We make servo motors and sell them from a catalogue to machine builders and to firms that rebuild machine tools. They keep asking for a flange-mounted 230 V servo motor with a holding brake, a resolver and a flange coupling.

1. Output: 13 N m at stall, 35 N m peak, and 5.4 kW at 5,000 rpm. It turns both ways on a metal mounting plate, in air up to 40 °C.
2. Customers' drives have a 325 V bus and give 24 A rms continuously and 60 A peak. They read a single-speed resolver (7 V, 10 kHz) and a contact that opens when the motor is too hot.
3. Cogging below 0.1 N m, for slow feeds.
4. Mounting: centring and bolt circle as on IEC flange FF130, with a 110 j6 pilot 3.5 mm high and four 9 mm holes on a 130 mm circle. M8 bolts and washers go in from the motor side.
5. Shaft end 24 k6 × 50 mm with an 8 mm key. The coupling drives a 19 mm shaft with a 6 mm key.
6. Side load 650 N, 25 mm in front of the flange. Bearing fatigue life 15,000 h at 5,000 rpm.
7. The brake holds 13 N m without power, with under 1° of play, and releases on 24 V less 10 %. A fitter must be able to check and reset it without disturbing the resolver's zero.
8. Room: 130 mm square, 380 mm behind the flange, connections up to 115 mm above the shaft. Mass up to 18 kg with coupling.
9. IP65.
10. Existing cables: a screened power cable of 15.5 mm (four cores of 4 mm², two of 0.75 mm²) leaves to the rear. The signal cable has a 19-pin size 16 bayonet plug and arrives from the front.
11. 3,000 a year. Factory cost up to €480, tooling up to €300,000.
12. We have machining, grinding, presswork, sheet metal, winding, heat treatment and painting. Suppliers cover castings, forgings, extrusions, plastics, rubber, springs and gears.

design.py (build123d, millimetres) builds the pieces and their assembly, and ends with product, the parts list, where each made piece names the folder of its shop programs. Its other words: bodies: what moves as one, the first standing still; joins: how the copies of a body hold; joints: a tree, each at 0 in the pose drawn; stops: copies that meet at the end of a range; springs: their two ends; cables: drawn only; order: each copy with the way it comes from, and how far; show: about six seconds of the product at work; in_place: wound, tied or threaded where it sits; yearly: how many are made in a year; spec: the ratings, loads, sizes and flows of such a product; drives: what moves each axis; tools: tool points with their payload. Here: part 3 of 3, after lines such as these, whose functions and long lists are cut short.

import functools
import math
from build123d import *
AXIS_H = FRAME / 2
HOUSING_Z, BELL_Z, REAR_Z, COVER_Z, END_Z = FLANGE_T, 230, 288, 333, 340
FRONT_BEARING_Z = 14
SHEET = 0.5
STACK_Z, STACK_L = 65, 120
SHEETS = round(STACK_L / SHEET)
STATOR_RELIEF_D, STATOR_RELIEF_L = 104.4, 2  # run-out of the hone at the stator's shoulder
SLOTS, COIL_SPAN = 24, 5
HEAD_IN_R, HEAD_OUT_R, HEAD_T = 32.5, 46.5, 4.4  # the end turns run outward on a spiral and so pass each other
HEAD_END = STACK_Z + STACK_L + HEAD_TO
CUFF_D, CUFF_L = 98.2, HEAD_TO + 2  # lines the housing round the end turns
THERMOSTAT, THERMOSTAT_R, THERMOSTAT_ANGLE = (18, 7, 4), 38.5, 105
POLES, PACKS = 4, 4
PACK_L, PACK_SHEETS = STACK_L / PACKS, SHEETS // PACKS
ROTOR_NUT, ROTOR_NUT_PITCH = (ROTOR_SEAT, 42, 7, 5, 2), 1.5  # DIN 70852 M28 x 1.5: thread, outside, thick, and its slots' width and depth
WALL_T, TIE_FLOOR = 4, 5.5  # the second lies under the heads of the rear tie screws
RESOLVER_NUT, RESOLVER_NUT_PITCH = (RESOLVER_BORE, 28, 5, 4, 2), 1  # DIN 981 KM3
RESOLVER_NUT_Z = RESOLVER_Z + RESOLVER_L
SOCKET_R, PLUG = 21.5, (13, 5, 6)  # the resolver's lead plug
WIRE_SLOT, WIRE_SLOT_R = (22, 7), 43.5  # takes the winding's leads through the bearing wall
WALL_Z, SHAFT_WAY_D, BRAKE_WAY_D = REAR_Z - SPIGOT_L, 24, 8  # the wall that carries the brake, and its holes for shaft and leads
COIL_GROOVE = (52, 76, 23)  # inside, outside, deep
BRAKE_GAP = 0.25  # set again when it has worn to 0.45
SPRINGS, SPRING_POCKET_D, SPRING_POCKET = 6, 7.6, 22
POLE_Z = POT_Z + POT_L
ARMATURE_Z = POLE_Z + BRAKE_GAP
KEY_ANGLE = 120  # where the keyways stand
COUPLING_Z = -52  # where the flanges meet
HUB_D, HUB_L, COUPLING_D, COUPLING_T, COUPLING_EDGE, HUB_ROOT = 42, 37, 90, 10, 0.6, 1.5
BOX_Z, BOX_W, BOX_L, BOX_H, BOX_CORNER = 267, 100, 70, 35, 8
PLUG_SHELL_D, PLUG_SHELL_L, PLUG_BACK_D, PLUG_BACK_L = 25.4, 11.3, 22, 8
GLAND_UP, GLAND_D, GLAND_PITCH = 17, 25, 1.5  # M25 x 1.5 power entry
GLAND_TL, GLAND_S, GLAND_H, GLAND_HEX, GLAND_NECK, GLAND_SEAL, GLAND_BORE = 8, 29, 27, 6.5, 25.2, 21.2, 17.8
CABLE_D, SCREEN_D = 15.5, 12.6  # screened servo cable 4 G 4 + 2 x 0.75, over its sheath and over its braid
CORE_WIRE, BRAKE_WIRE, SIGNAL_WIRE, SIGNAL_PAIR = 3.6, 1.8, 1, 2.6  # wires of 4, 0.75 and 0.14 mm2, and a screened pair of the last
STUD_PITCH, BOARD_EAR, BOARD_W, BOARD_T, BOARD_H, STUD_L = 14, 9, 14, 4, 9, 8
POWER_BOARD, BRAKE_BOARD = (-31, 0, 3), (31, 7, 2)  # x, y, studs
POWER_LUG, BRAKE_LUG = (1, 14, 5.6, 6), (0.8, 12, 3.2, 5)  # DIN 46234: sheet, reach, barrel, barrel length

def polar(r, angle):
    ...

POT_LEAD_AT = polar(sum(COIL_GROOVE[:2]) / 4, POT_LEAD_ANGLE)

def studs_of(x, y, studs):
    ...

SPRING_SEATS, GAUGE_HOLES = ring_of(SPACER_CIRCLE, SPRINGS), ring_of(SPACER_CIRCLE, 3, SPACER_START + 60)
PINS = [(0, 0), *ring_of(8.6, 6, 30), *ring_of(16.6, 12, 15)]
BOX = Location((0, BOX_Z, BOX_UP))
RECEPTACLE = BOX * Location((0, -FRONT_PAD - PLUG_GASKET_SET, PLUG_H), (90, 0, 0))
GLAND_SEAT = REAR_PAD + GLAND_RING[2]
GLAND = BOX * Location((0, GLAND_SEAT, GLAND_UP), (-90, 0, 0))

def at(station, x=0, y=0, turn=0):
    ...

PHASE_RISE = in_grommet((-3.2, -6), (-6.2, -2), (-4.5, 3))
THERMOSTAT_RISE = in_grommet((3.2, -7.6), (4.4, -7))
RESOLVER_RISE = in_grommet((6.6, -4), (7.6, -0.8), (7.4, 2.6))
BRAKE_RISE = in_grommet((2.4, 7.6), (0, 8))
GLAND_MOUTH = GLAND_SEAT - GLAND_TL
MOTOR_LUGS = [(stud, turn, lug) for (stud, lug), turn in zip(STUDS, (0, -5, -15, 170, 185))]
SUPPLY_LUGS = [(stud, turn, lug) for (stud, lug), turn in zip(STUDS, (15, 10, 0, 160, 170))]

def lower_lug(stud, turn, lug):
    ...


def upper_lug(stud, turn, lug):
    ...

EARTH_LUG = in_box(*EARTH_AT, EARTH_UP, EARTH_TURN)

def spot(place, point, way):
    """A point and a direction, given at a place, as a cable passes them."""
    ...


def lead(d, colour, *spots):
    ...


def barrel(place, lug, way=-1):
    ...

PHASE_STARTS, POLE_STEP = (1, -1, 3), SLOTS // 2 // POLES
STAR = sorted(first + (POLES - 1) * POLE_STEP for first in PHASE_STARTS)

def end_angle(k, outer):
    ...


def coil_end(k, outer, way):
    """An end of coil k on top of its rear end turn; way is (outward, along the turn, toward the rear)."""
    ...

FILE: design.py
def link(first, second, outer, rise):
    """A sleeved link between two coil ends, which passes over the end turns."""
    leaving, arriving = (-1, 0.1) if outer else (-0.6, -0.5)  # it starts on the inside of the link that it overlaps
    over = spot(at(HEAD_END + rise, turn=end_angle((first + second) / 2, outer)), (HEAD_OUT_R - 6 if outer else HEAD_IN_R - 1, 0, 0), (0.1, 1, 0))
    return lead(2.4, "yellow", coil_end(first, outer, (leaving, 1, 0.8)), over, coil_end(second, outer, (arriving, 1, -0.8)))


def in_slot(x, station, up=0):
    """In the sleeve of the bearing wall."""
    return spot(at(station), (-x, WIRE_SLOT_R + up, 0), (0, 0, 1))


def rising(point, z=0):
    return spot(BOX, (*point, z), (0, 0, 1))


def pin(k):
    return spot(RECEPTACLE, (*PINS[k], -PLUG_BACK_L - 1.5), (0, 0, 1))


PHASE_LANES, THERMOSTAT_LANES = (-1.4, -5.2, 2.6), (7.2, 8.4)  # across that sleeve
PAIR_PINS = ((6, 17, 18), (1, 7, 8), (2, 9, 10))  # two cores and the screen of each of the resolver's pairs


def phase_lead(k, colour):
    """From the phase's start round to the top, through the bearing wall and up to its stud."""
    rise, lug, start = PHASE_RISE[k], MOTOR_LUGS[k], end_angle(PHASE_STARTS[k], True)
    way = (90 - start) / 60
    climb = [spot(at(HEAD_END + 5.5, turn=90 - 28 * way), (HEAD_OUT_R, 0, 0), (0, way, 0))] if way else []
    return lead(CORE_WIRE, colour, coil_end(PHASE_STARTS[k], True, (0, way, 0.7)), *climb, in_slot(PHASE_LANES[k], BELL_Z + WALL_T), in_slot(PHASE_LANES[k], BOX_Z + rise[1] - 17),
                spot(BOX, (*rise, 2.5), (0.1, 0.1 * k, 1)), barrel(lower_lug(*lug), POWER_LUG))


def pair_end(k, back=0):
    """Behind the pins of a pair, where its screen ends."""
    x, y = (sum(PINS[n][axis] for n in PAIR_PINS[k]) / 3 for axis in (0, 1))
    return spot(RECEPTACLE, (x, y, -PLUG_BACK_L - 9 - back), (0, 0, 1))


def resolver_lead(k, colour):
    """Excitation, sine or cosine, a screened pair each: from the plug up to the receptacle."""
    plug, x = at(RESOLVER_NUT_Z + 2, 0, SOCKET_R), 4 * (k - 1)
    return lead(SIGNAL_PAIR, colour, spot(plug, (-x, 0, -0.5), (0, 0, 1)), spot(plug, (-x - 1, 11.5, 7.5), (-0.15, 1, -0.4)), rising(RESOLVER_RISE[k], -2), rising(RESOLVER_RISE[k], 3 + 4 * k), pair_end(k))


def thermostat_lead(k):
    rise, lane, place = THERMOSTAT_RISE[k], THERMOSTAT_LANES[k], at(HEAD_END, *polar(THERMOSTAT_R, THERMOSTAT_ANGLE))
    return lead(SIGNAL_WIRE, "yellow", spot(place, (2 - 3 * k, 0, THERMOSTAT[2] - 0.5), (0, 0, 1)), in_slot(lane, BELL_Z, -1.7), in_slot(lane, BOX_Z + rise[1] - 12, -1.7), rising(rise, -3), rising(rise, 4), pin((15, 16)[k]))


def brake_lead(k, colour):
    """From the coil, through the pot's back and the wall, up to its stud."""
    hole = (2 * k - 1, 0, 0)
    return lead(BRAKE_WIRE, colour, spot(at(POLE_Z - COIL_GROOVE[2] + 0.5, *POT_LEAD_AT), hole, (0, 0, -1)), spot(at(WALL_Z, *POT_LEAD_AT), hole, (0, 0, -1)),
                rising(BRAKE_RISE[k], -2), rising(BRAKE_RISE[k], 9), barrel(lower_lug(*MOTOR_LUGS[3 + k]), BRAKE_LUG))


def supply_core(d, colour, start, place, lug, *via):
    return lead(d, colour, spot(BOX, (start[0], GLAND_SEAT + GLAND_H / 2, GLAND_UP + start[1]), (0, -1, 0)), spot(BOX, (start[0], GLAND_MOUTH + 1, GLAND_UP + start[1]), (0, -1, 0)), *via, barrel(place, lug))


def many(name, count, first=1, step=1):
    return [f"{name}-{k}" for k in range(first, count + 1, step)]


def made(folder, material, finish, **more):
    return {"folder": folder, "material": material, "finish": finish, **more}


def bought(name, material, finish, grams, **more):
    return {"bought": name, "material": material, "finish": finish, "grams": grams, **more}


def stud_threads(studs):
    return [{"male": True, "d": 4, "pitch": 0.7, "from": [x, y, BOARD_H], "to": [x, y, BOARD_H + STUD_L]} for x, y in studs_of(0, 0, studs)]


def nut_thread(nut, pitch):
    return [{"male": False, "d": nut[0], "pitch": pitch, "from": [0, 0, 0], "to": [0, 0, nut[2]]}]


def put(copies, way, travel):
    return {"put": [copies] if isinstance(copies, str) else copies, "from": way, "travel": travel}


def key_way():
    x, y = polar(1, KEY_ANGLE)
    return [-x, 0, y]


FRONT, REAR, UP, RIGHT = [0, -1, 0], [0, 1, 0], [0, 0, 1], [1, 0, 0]
STATOR_SHEETS, MIDDLE_SHEETS, OUTER_SHEETS = many("Stator lamination", SHEETS), many("Rotor lamination", 2 * PACK_SHEETS), many("Outer rotor lamination", 2 * PACK_SHEETS)
ROTOR_PACKS = [OUTER_SHEETS[:PACK_SHEETS], MIDDLE_SHEETS[:PACK_SHEETS], MIDDLE_SHEETS[PACK_SHEETS:], OUTER_SHEETS[PACK_SHEETS:]]
COILS, SEPARATORS, MAGNETS = many("Stator coil", SLOTS // 2), many("Phase separator", SLOTS), many("Magnet", POLES * PACKS)


def rotor_pack(k):
    """A pack is stacked and gets its magnets before it goes on the shaft."""
    sheets, name = ROTOR_PACKS[k], f"rotor pack {k + 1}"
    return [{"group": name, "steps": [{"put": sheets[:1]}, *[put(sheet, REAR, 2) for sheet in sheets[1:]], put(MAGNETS[k * POLES:(k + 1) * POLES], REAR, PACK_L + 5)]}, put(f"@{name}", REAR, 275)]


THREAD_LOCKED = [  # anaerobic thread locker of medium strength; it also seals the receptacle's screws
    ([*many("Front tie screw", 4), *many("Bell screw", 4), *many("Rear tie screw", 4)], "Housing-1"), (many("Retainer screw", 4), "Bearing retainer-1"),
    ([*many("Brake screw", 3), *many("Pot screw", 3)], "Brake pot-1"), (many("Resolver screw", 3), "End bell-1"), (["Rotor nut-1", "Resolver nut-1"], "Shaft-1"),
    ([*many("Coupling bolt", 3), "Set screw-1"], "Inner hub-1"), (["Set screw-2"], "Outer hub-1"), (many("Box screw", 4), "End bell-1"),
    ([*many("Board screw", 4), *many("Receptacle screw", 3), "Tag screw-1"], "Terminal box-1")]
RED = "#d23c32 paint"  # the motor is painted whole, screw heads and all, once it is together
RESOLVER = "frameless brushless resolver, size 21, single speed, 7 V 10 kHz, bore 17 with keyway"
RECEPTACLE_NAME = "bayonet box receptacle, shell 16 (Trim Trio pattern), 19 crimp pins of 1.6, 13 A, IP65"
GLAND_NAME = "brass EMC cable gland M25 x 1.5 with screen contact, tightened on a cable of 15.5 mm, IP68"
POWER_BOARD_NAME, BRAKE_BOARD_NAME = "motor terminal board, 3 studs M4, 630 V 32 A", "motor terminal board, 2 studs M4, 630 V 32 A"

product = {
    "name": "Brushless servo motor 230 V, 13 N m at stall, 5.4 kW at 5000 rpm, with brake, resolver and flange coupling",
    "yearly": 3000,
    "pieces": {
        "Housing": made("housing", "aluminium 6063-T6", RED),
        "Front shield": made("front_shield", "aluminium A356", "aluminium"),  # its face is bare, but its rim is painted with the body
        "End bell": made("end_bell", "aluminium A380", RED),
        "Rear housing": made("rear_housing", "aluminium A380", RED),
        "Rear cover": made("rear_cover", "aluminium A380", RED),
        "Terminal box": made("terminal_box", "aluminium A380", RED),
        "Box lid": made("box_lid", "aluminium A380", RED),
        "Base gasket": made("base_gasket", "rubber FKM", "black rubber"),  # 55 Shore A
        "Lid gasket": made("lid_gasket", "rubber NBR", "grey rubber"),  # 45 Shore A
        "Nameplate": made("nameplate", "brass C260", "#8c7f58 paint"),
        "Label": made("label", "PET", "#efe6c8 plastic"),
        "Stator lamination": made("stator_lamination", "electrical steel M400-50A", "grey steel"),
        "Rotor lamination": made("rotor_lamination", "electrical steel M400-50A", "grey steel"),
        "Outer rotor lamination": made("outer_rotor_lamination", "electrical steel M400-50A", "grey steel"),
        "Shaft": made("shaft", "steel C45", "bright steel"),
        "End ring": made("end_ring", "brass C360", "brass"),
        "Bearing retainer": made("bearing_retainer", "mild steel S235", "zinc steel"),
        "Brake pot": made("brake_pot", "mild steel S235", "zinc steel"),
        "Brake spring": made("brake_spring", "spring steel", "bright steel"),
        "Armature": made("armature", "mild steel S235", "bright steel"),
        "Pressure plate": made("pressure_plate", "mild steel S235", "bright steel"),
        "Brake disc": made("brake_disc", "steel C45", "blackened steel"),
        "Brake lining": made("brake_lining", "bakelite", "dark brown plastic"),  # a filled phenolic friction compound with a static friction of 0.4 or more
        "Brake spacer": made("brake_spacer", "free-cutting steel 11SMnPb30", "bright steel"),
        "Brake hub": made("brake_hub", "steel C45", "bright steel"),
        "Inner hub": made("inner_hub", "steel C45", "bright steel"),
        "Outer hub": made("outer_hub", "steel C45", "bright steel"),
        "Stator coil": bought("enamelled copper winding wire 1.0, grade 2, class H, 4 in hand, 13 turns", "copper", "copper", 161),
        "Slot liner": bought("formed aramid slot liner 0.25 x 126", "aramid paper", "cream plastic", 1),
        "Slot wedge": bought("aramid slot wedge 3.9 x 1 x 126", "aramid board", "cream plastic", 0.4),
        "Phase separator": bought("aramid phase insulation 0.25, class H, cut and folded", "aramid paper", "cream plastic", 0.3, flexible=True),
        "Winding cuff": bought("aramid insulating tape 0.25 x 29, class H", "aramid paper", "cream plastic", 2),
        "Thermostat": bought("bimetal winding thermostat, 155 C, opens when hot, 250 V 2.5 A", "steel", "white plastic", 2),
        "Magnet": bought("block magnet NdFeB N42UH 29.5 x 30 x 4, 180 C", "neodymium iron boron", "nickel-plated", 26.5),
        "Brake coil": bought("brake coil 24 V 25 W, 930 turns of enamelled wire 0.425, class H, potted", "copper", "copper", 260),
        "Front bearing inner ring": {"bought": "BEARING 6205"},
        "Front bearing outer ring": {"bought": "BEARING 6205"},
        "Rear bearing inner ring": {"bought": "BEARING 6204"},
        "Rear bearing outer ring": {"bought": "BEARING 6204"},
        "Shaft seal": bought("rotary shaft seal 25 x 35 x 7, type AS, fkm", "rubber FKM", "black rubber", 7),
        "O-ring": {"bought": "ORING 102x2", "material": "rubber FKM"},
        "Screw sealing ring": bought("flat sealing ring DIN 7603 3.5 x 6 x 1, aluminium, for M3", "soft aluminium", "aluminium", 0.05),
        "Gland sealing ring": bought("flat sealing ring 25.2 x 29 x 1, aluminium, for an M25 gland", "soft aluminium", "aluminium", 0.44),
        "Brake shim": bought("shim ring 4 x 8 x 0.5, steel, DIN 988", "steel strip, cold rolled", "steel", 0.15),
        "Stop washer": bought("heavy washer DIN 7349 M4, 4.3 x 12 x 1.6", "mild steel", "zinc steel", 1.2),
        "Wave washer": bought("wave spring washer for bearing 6204, 46.6 x 39.2 x 0.6, 90 N", "spring steel", "bright steel", 2.3, flexible=True),
        "Shaft circlip": bought("shaft circlip DIN 471 25 x 1.2, groove 23.9 x 1.3", "spring steel", "blackened spring steel", 1.8, flexible=True),
        "Brake circlip": bought("shaft circlip DIN 471 15 x 1, groove 14.3 x 1.1", "spring steel", "blackened spring steel", 0.7, flexible=True),
        "Bore circlip": bought("bore circlip DIN 472 47 x 1.75, groove 49.5 x 1.85", "spring steel", "blackened spring steel", 6.5, flexible=True),
        "Shaft key": bought("parallel key DIN6885 A 8 x 7 x 32, steel C45", "steel C45", "bright steel", 13.3),
        "Rotor key": bought("parallel key DIN6885 A 8 x 7 x 110, steel C45", "steel C45", "bright steel", 47.5),
        "Resolver key": bought("parallel key DIN6885 A 3 x 3 x 10, steel C45", "steel C45", "bright steel", 0.65),
        "Brake key": bought("parallel key DIN6885 A 5 x 5 x 20, steel C45", "steel C45", "bright steel", 3.7),
        "Resolver stator": bought(RESOLVER, "steel", "bright steel", 205),
        "Resolver rotor": bought(RESOLVER, "steel", "bright steel", 65),
        "Resolver plug": bought("keyed crimp plug, 6 poles, pitch 2, 130 C", "PBT-GF30", "white plastic", 0.6),
        "Rotor nut": bought("slotted round nut DIN 70852 M28 x 1.5", "steel", "blackened steel", 39, threads=nut_thread(ROTOR_NUT, ROTOR_NUT_PITCH)),
        "Resolver nut": bought("slotted round nut DIN 981 KM3, M17 x 1", "steel", "bright steel", 13, threads=nut_thread(RESOLVER_NUT, RESOLVER_NUT_PITCH)),
        "Front tie screw": {"bought": "ISO4762 M5x16", "finish": "zinc steel"},
        "Bell screw": {"bought": "ISO4762 M4x16"},
        "Rear tie screw": {"bought": "ISO4762 M5x75"},
        "Retainer screw": {"bought": "ISO4762 M3x30", "finish": "zinc steel"},
        "Brake screw": {"bought": "ISO7380 M4x30"},
        "Pot screw": {"bought": "ISO4762 M4x12"},
        "Resolver screw": {"bought": "ISO4762 M3x8"},
        "Cover screw": {"bought": "ISO7380 M4x16", "finish": RED},
        "Coupling bolt": {"bought": "ISO4762 M5x12", "finish": "zinc steel"},
        "Coupling dowel": {"bought": "ISO2338 4x16"},
        "Set screw": {"bought": "ISO4026 M6x6"},
        "Box screw": {"bought": "ISO7045 M4x12"},
        "Lid screw": {"bought": "ISO7045 M4x12", "finish": RED},
        "Board screw": {"bought": "ISO7045 M3x10"},
        "Earth screw": {"bought": "ISO7045 M4x8"},
        "Lock washer": bought("spring lock washer M4, DIN 127 B, 4.1 x 7.6 x 0.9", "spring steel", "zinc steel", 0.2),
        "Receptacle screw": {"bought": "ISO7045 M3x6", "finish": RED},
        "Tag screw": {"bought": "ISO7045 M3x6", "finish": "zinc steel"},
        "Terminal nut": {"bought": "ISO4032 M4", "finish": "brass"},
        "Drive rivet": bought("grooved pin 2 x 4, round head, steel, ISO 8746", "mild steel", "zinc steel", 0.15),
        "Grommet": bought("rubber grommet for a 25 mm hole, 25 x 19, 2 mm panel", "rubber", "black rubber", 2.7, flexible=True),
        "Lead sleeve": bought("silicone sleeving, bore 16, wall 0.5, 8 long", "silicone", "white rubber", 0.25),
        "Power board": bought(POWER_BOARD_NAME, "bakelite", "dark brown plastic", 6),
        "Power terminal studs": bought(POWER_BOARD_NAME, "brass", "brass", 6, threads=stud_threads(POWER_BOARD[2])),
        "Brake board": bought(BRAKE_BOARD_NAME, "bakelite", "dark brown plastic", 4),
        "Brake terminal studs": bought(BRAKE_BOARD_NAME, "brass", "brass", 4, threads=stud_threads(BRAKE_BOARD[2])),
        "Power lug": bought("crimp ring terminal DIN 46234 M4, 2.5-6 mm2", "copper, tinned", "tin", 1.3),
        "Brake lug": bought("crimp ring terminal DIN 46234 M4, 0.5-1 mm2", "copper, tinned", "tin", 0.6),
        "Receptacle shell": bought(RECEPTACLE_NAME, "aluminium", "nickel-plated", 8),
        "Receptacle insert": bought(RECEPTACLE_NAME, "pbt", "grey plastic", 6),
        "Receptacle pins": bought(RECEPTACLE_NAME, "brass", "gold", 5),
        "Receptacle gasket": bought("flange gasket for a box receptacle of shell 16, 0.8 thick", "rubber NBR", "black rubber", 0.5),
        "Chain tag": bought("chain eye of a receptacle's dust cap", "stainless steel 304", "stainless steel", 0.3),
        "Gland body": bought(GLAND_NAME, "brass", "nickel-plated", 43.6, threads=[{"male": True, "d": GLAND_D, "pitch": GLAND_PITCH, "from": [0, 0, 0], "to": [0, 0, -GLAND_TL]}]),
        "Gland contact spring": bought(GLAND_NAME, "phosphor bronze", "tin", 0.9),
        "Gland seal": bought(GLAND_NAME, "rubber", "black", 2.4),
        "Gland nut": bought(GLAND_NAME, "brass", "nickel-plated", 26.9),
    },
    "bodies": {
        "frame": ["Housing-1"],
        "rotor": ["Shaft-1", *MIDDLE_SHEETS, *OUTER_SHEETS, *MAGNETS, *many("End ring", 2), "Rotor key-1", "Rotor nut-1", "Front bearing inner ring-1", "Rear bearing inner ring-1", "Shaft circlip-1",
                  "Resolver rotor-1", "Resolver key-1", "Resolver nut-1", "Brake hub-1", "Brake key-1", *many("Brake circlip", 2), "Brake disc-1", *many("Brake lining", 2),
                  "Shaft key-1", "Inner hub-1", "Outer hub-1", *many("Coupling bolt", 3), *many("Coupling dowel", 3), *many("Set screw", 2)],
        "armature": ["Armature-1"],
    },
    "joins": [
        *[[a, b, "glue"] for sheets in (STATOR_SHEETS, *ROTOR_PACKS) for a, b in zip(sheets, sheets[1:])],  # the sheets' bonding varnish
        *[[sheet, "Housing-1", "press"] for sheet in STATOR_SHEETS[round(STATOR_RELIEF_L / SHEET):]],  # shrunk in
        *[[sheets[0], "Shaft-1", "glue"] for sheets in ROTOR_PACKS],  # retaining compound along each whole pack
        *[[liner_copy, STATOR_SHEETS[0], "glue"] for liner_copy in many("Slot liner", SLOTS)],  # the impregnating resin
        *[[*pair, "glue"] for pair in zip(many("Slot wedge", SLOTS), many("Slot liner", SLOTS))],
        *[[copy, f"Slot liner-{(2 * k - 1) % SLOTS + 1}", "glue"] for k, copy in enumerate(COILS)],
        *[[*pair, "glue"] for pair in zip(SEPARATORS, 2 * COILS)],
        ["Winding cuff-1", STATOR_SHEETS[0], "glue"], ["Winding cuff-2", STATOR_SHEETS[-1], "glue"],
        ["Thermostat-1", "Stator coil-4", "glue"],
        *[[copy, ROTOR_PACKS[k // POLES][PACK_SHEETS // 2], "glue"] for k, copy in enumerate(MAGNETS)],
        *[[copy, "Shaft-1", "press"] for copy in (*many("End ring", 2), "Front bearing inner ring-1", "Rear bearing inner ring-1")],
        ["Shaft seal-1", "Front shield-1", "press"],
        ["Brake coil-1", "Brake pot-1", "glue"],
        *[[copy, "Brake disc-1", "glue"] for copy in many("Brake lining", 2)],
        *[[copy, "Inner hub-1", "press"] for copy in many("Coupling dowel", 3)],
        *[[copy, "Housing-1", "press"] for copy in many("Drive rivet", 4)],
        ["Resolver plug-1", "Resolver stator-1", "press"],  # it is held by its contacts and a friction latch
        ["Lead sleeve-1", "End bell-1", "glue"],
        ["Label-1", "End bell-1", "glue"],
        *[[copy, tapped_piece, "glue"] for copies, tapped_piece in THREAD_LOCKED for copy in copies],
    ],
    "joints": [
        {"name": "shaft", "type": "hinge", "on": "frame", "moves": "rotor", "at": [0, FRONT_BEARING_Z, AXIS_H], "axis": [0, 1, 0]},
        {"name": "brake", "type": "slide", "on": "frame", "moves": "armature", "at": [0, ARMATURE_Z, AXIS_H], "axis": FRONT, "range": [0, BRAKE_GAP]},
    ],
    "stops": [{"joint": "brake", "at": 0, "between": ["Armature-1", "Brake lining-1"]}, {"joint": "brake", "at": BRAKE_GAP, "between": ["Armature-1", "Brake pot-1"]}],
    "springs": [{"copy": f"Brake spring-{k + 1}", "from": ["armature", [-x, ARMATURE_Z, AXIS_H + y]], "to": ["frame", [-x, POLE_Z - SPRING_POCKET, AXIS_H + y]]} for k, (x, y) in enumerate(SPRING_SEATS)],

    # 41 V at 1000 rpm and 0.126 ohm a phase, cold; cogging 0.03 N m. Hot, with the drive's phase advance, it gives 13 N m at 20 A, 35 N m at 56 A, and 10.4 N m at 5000 rpm from 16 A and 204 V.
    # It loses 240 W at stall and 340 W at 5000 rpm. On its mounting plate in air of 40 C the body sheds about 4 W/K, and the winding stays under 140 C.
    # Both bearings have shields that do not rub (2Z), clearance C3 and a grease for 150 C.
    # The brake's springs give 750 N, or 18.5 N m on two faces at a friction of 0.35; its coil pulls with 830 N at the least: hot, at 21.6 V, across a gap worn to 0.45.
    "drives": [{"joint": "shaft", "by": ["Stator coil-1", "Magnet-1"], "rated": 13, "peak": 35, "speed": 30000, "brake": True}],
    "tools": [{"on": "Outer hub-1", "at": [0, COUPLING_Z - HUB_L, AXIS_H], "payload_kg": 5}],
    # The drive, its fuses, the stop circuit and the brake's relay and suppressor stand in the control cabinet.
    # Power: the drive's three phases, 230 V, 20 A rms, 56 A peak; gland, 4 mm2 cores, power board, 4 mm2 leads, four coils in series a phase, star point.
    # Earth: gland, 4 mm2 core, earth screw in the box; on through the lid's feet, the stop washers and the joint faces, which are all left bare. The cable's braid ends in the gland's contact spring.
    # Brake: the cabinet's relay, 24 V, 1 A; gland, 0.75 mm2 cores, brake board, 0.75 mm2 leads, brake coil. A stop cuts the phases and this rail.
    # Resolver: the drive's 7 V at 10 kHz, 50 mA, with sine and cosine back; receptacle, three twisted and screened pairs of 0.14 mm2, keyed plug. Each screen has a pin, and is earthed at the drive.
    # Thermostat: the drive's 24 V input, 10 mA; receptacle, two wires of 0.14 mm2.
    # The end turns and their links are laced with glass cord before they are impregnated; the lacing is not drawn
    "cables": [
        *[phase_lead(k, colour) for k, colour in enumerate(("brown", "black", "grey"))],
        *[link(first + n * POLE_STEP, first + (n + 1) * POLE_STEP, n == 1, 5 + 3 * k) for k, first in enumerate(sorted(PHASE_STARTS)) for n in range(POLES - 1)],
        *[link(*ends, True, 3) for ends in zip(STAR, STAR[1:])],
        *[resolver_lead(k, colour) for k, colour in enumerate(("white", "red", "yellow"))],
        *[lead(SIGNAL_WIRE, colour, pair_end(k, 0.5), pin(n)) for k, pins in enumerate(PAIR_PINS) for n, colour in zip(pins, ("white", "black", "grey"))],
        *[thermostat_lead(k) for k in range(2)],
        *[brake_lead(k, colour) for k, colour in enumerate(("red", "blue"))],
        lead(CABLE_D, "black", spot(GLAND, (0, 0, GLAND_H), (0, 0, -1)), spot(GLAND, (0, 0, GLAND_HEX), (0, 0, -1))),
        {"d": SCREEN_D, "finish": "tin", "through": [spot(GLAND, (0, 0, z), (0, 0, -1)) for z in (GLAND_HEX + 1, -1)]},
        *[supply_core(CORE_WIRE, colour, start, upper_lug(*lug), POWER_LUG) for colour, start, lug in zip(("brown", "black", "grey"), ((1.2, 2), (-2.6, -1.8), (-2.6, 2)), SUPPLY_LUGS)],
        *[supply_core(BRAKE_WIRE, colour, start, upper_lug(*lug), BRAKE_LUG) for colour, start, lug in zip(("red", "blue"), ((4.4, 1.1), (4.4, -0.9)), SUPPLY_LUGS[3:])],
        supply_core(CORE_WIRE, "green", (1.2, -1.8), EARTH_LUG, POWER_LUG, spot(BOX, (10, 8, 12.5), (0.2, -1, 0.1))),
    ],
    # Leads go through sleeve and grommet before their lugs are crimped and their pins clicked into the receptacle.
    # Tightening, in N m: M3 0.8, M4 1.2, bell, pot and brake screws 2.5, M5 4, coupling bolts 7, resolver nut 10, rotor nut 40.
    "order": [
        {"put": ["Housing-1"]},
        {"group": "stator", "steps": [
            {"put": STATOR_SHEETS[:1]},
            *[put(sheet, REAR, 2) for sheet in STATOR_SHEETS[1:]],
            put(many("Slot liner", SLOTS), REAR, STACK_L + 10),
            {"put": COILS, "in_place": "wound"},
            {"put": SEPARATORS, "in_place": "wound"},  # each is laid in as its coil is wound
            put(many("Slot wedge", SLOTS), REAR, STACK_L + 35),
            put("Winding cuff-1", FRONT, CUFF_L + 5),
            put("Winding cuff-2", REAR, CUFF_L + 5),
            put("Thermostat-1", REAR, 10)]},
        put("@stator", REAR, 200),  # into the hot housing, on a mandrel that clocks it by a slot's mouth
        {"group": "bell", "steps": [{"put": ["End bell-1"]}, put("O-ring-2", FRONT, 10), put("Lead sleeve-1", FRONT, 20)]},
        put("@bell", REAR, 15),
        put(many("Bell screw", 4), REAR, 75),
        {"group": "rotor", "steps": [
            {"put": ["Shaft-1"]},
            put("End ring-1", REAR, 280),
            put("Rotor key-1", key_way(), 15),
            *[step for k in range(PACKS) for step in rotor_pack(k)],
            put("End ring-2", REAR, 155),
            put("Rotor nut-1", REAR, 150),
            # the rotor is balanced before its bearings go on
            put(["Rear bearing inner ring-1", "Rear bearing outer ring-1"], REAR, 115),
            {"group": "front bearing", "steps": [{"put": ["Front bearing inner ring-1", "Front bearing outer ring-1"]}, put("Bearing retainer-1", REAR, 10)]},
            put("@front bearing", FRONT, 90),
            put("Shaft circlip-1", FRONT, 70),
            {"group": "shield", "steps": [{"put": ["Front shield-1"]}, put("O-ring-1", REAR, 20)]},
            put("@shield", FRONT, 85),
            put(many("Screw sealing ring", 4), FRONT, 15),
            put(many("Retainer screw", 4), FRONT, 90)]},
        put("@rotor", FRONT, 345),  # between centres, which hold it off the stator until both bearings are home
        put(many("Front tie screw", 4), FRONT, 30),
        put("Wave washer-1", REAR, 100),
        put("Bore circlip-1", REAR, 100),
        {"put": ["Resolver key-1"], "path": [[3 * v for v in key_way()], [0, 90, 0]]},
        put(["Resolver stator-1", "Resolver rotor-1"], REAR, 95),
        put("Resolver nut-1", REAR, 75),
        put(many("Resolver screw", 3), REAR, 50),
        put("Resolver plug-1", REAR, 35),
        put("Brake circlip-1", REAR, 35),
        put("Brake key-1", key_way(), 15),
        {"group": "rear end", "steps": [
            {"put": ["Rear housing-1"]},
            put("O-ring-3", FRONT, 12),
            {"group": "brake magnet", "steps": [{"put": ["Brake pot-1"]}, put("Brake coil-1", REAR, 30)]},
            put("@brake magnet", REAR, 55),
            put(many("Pot screw", 3), FRONT, 20)]},
        put("@rear end", REAR, 60),
        put(many("Rear tie screw", 4), REAR, 125),
        # The motor stands on its flange. The loose disc goes onto its hub in the open; only then do the screws draw the springs down.
        put(many("Brake spring", SPRINGS), REAR, 45),
        put(many("Brake spacer", 3), REAR, 25),
        put("Armature-1", REAR, 25),
        put("Brake hub-1", REAR, 35),
        {"group": "lined disc", "steps": [{"put": ["Brake disc-1"]}, put("Brake lining-1", FRONT, 5), put("Brake lining-2", REAR, 5)]},
        put("@lined disc", REAR, 20),
        put(many("Brake shim", 3), REAR, 15),
        put("Pressure plate-1", REAR, 15),
        put(many("Brake screw", 3), REAR, 35),
        put("Brake circlip-2", REAR, 10),
        {"group": "cover", "steps": [{"put": ["Rear cover-1"]}, put("O-ring-4", FRONT, 10)]},
        put("@cover", REAR, 15),
        put(many("Cover screw", 4), REAR, 25),
        put("Base gasket-1", UP, 10),
        put(many("Stop washer", 4), UP, 10),
        {"group": "box", "steps": [
            {"put": ["Terminal box-1"]},
            put("Grommet-1", UP, 45),
            put("Gland sealing ring-1", REAR, 10),
            put(["Gland body-1", "Gland contact spring-1", "Gland seal-1", "Gland nut-1"], REAR, 15),
            put("Receptacle gasket-1", FRONT, 10),
            put(["Receptacle shell-1", "Receptacle insert-1", "Receptacle pins-1"], FRONT, 20),
            put("Chain tag-1", FRONT, 20),
            put([*many("Receptacle screw", 3), "Tag screw-1"], FRONT, 25)]},
        put("@box", UP, 15),
        put(many("Box screw", 4), UP, 50),
        put(["Power board-1", "Power terminal studs-1"], UP, 30),
        put(["Brake board-1", "Brake terminal studs-1"], UP, 30),
        put(many("Board screw", 4), UP, 35),
        put([*many("Power lug", 3), "Power lug-7", *many("Brake lug", 2)], UP, 25),
        put([*many("Power lug", 6, 4), *many("Brake lug", 4, 3)], UP, 25),
        put(many("Lock washer", 6), UP, 25),
        put([*many("Terminal nut", 5), "Earth screw-1"], UP, 30),
        put("Lid gasket-1", UP, 10),
        put("Box lid-1", UP, 10),
        put(many("Lid screw", 4), UP, 20),
        put(["Nameplate-1", "Label-1"], RIGHT, 10),
        put(many("Drive rivet", 4), RIGHT, 10),
        put("Shaft seal-1", FRONT, 65),
        put("Shaft key-1", key_way(), 15),
        {"group": "inner half", "steps": [{"put": ["Inner hub-1"]}, put(many("Coupling dowel", 3), FRONT, 20)]},
        put("@inner half", FRONT, 45),  # drawn on by a bolt in the shaft's end, so that the bearings take no force
        put("Outer hub-1", FRONT, 15),
        put(many("Coupling bolt", 3), FRONT, 50),
        put(many("Set screw", 2), key_way(), 35),
    ],
    "show": [
        {"move": {"brake": BRAKE_GAP}, "seconds": 0.4},
        {"move": {"shaft": 90}, "seconds": 0.8},
        {"move": {"shaft": 810}, "seconds": 2.4},
        {"move": {"shaft": 0}, "seconds": 2},
        {"move": {"brake": 0}, "seconds": 0.4},
    ],
    "spec": {
        "grams": 15800,
        "volts": 230, "watts": 5400, "ip": 65,
        "mates": [["Front shield-1", "PCD 130"]],
        "loads": [{"joint": "shaft", "newton_metres": 35}, {"on": "Inner hub-1", "newtons": 650, "way": [0, 0, -1], "at": [0, -25, AXIS_H]}],
    },
}
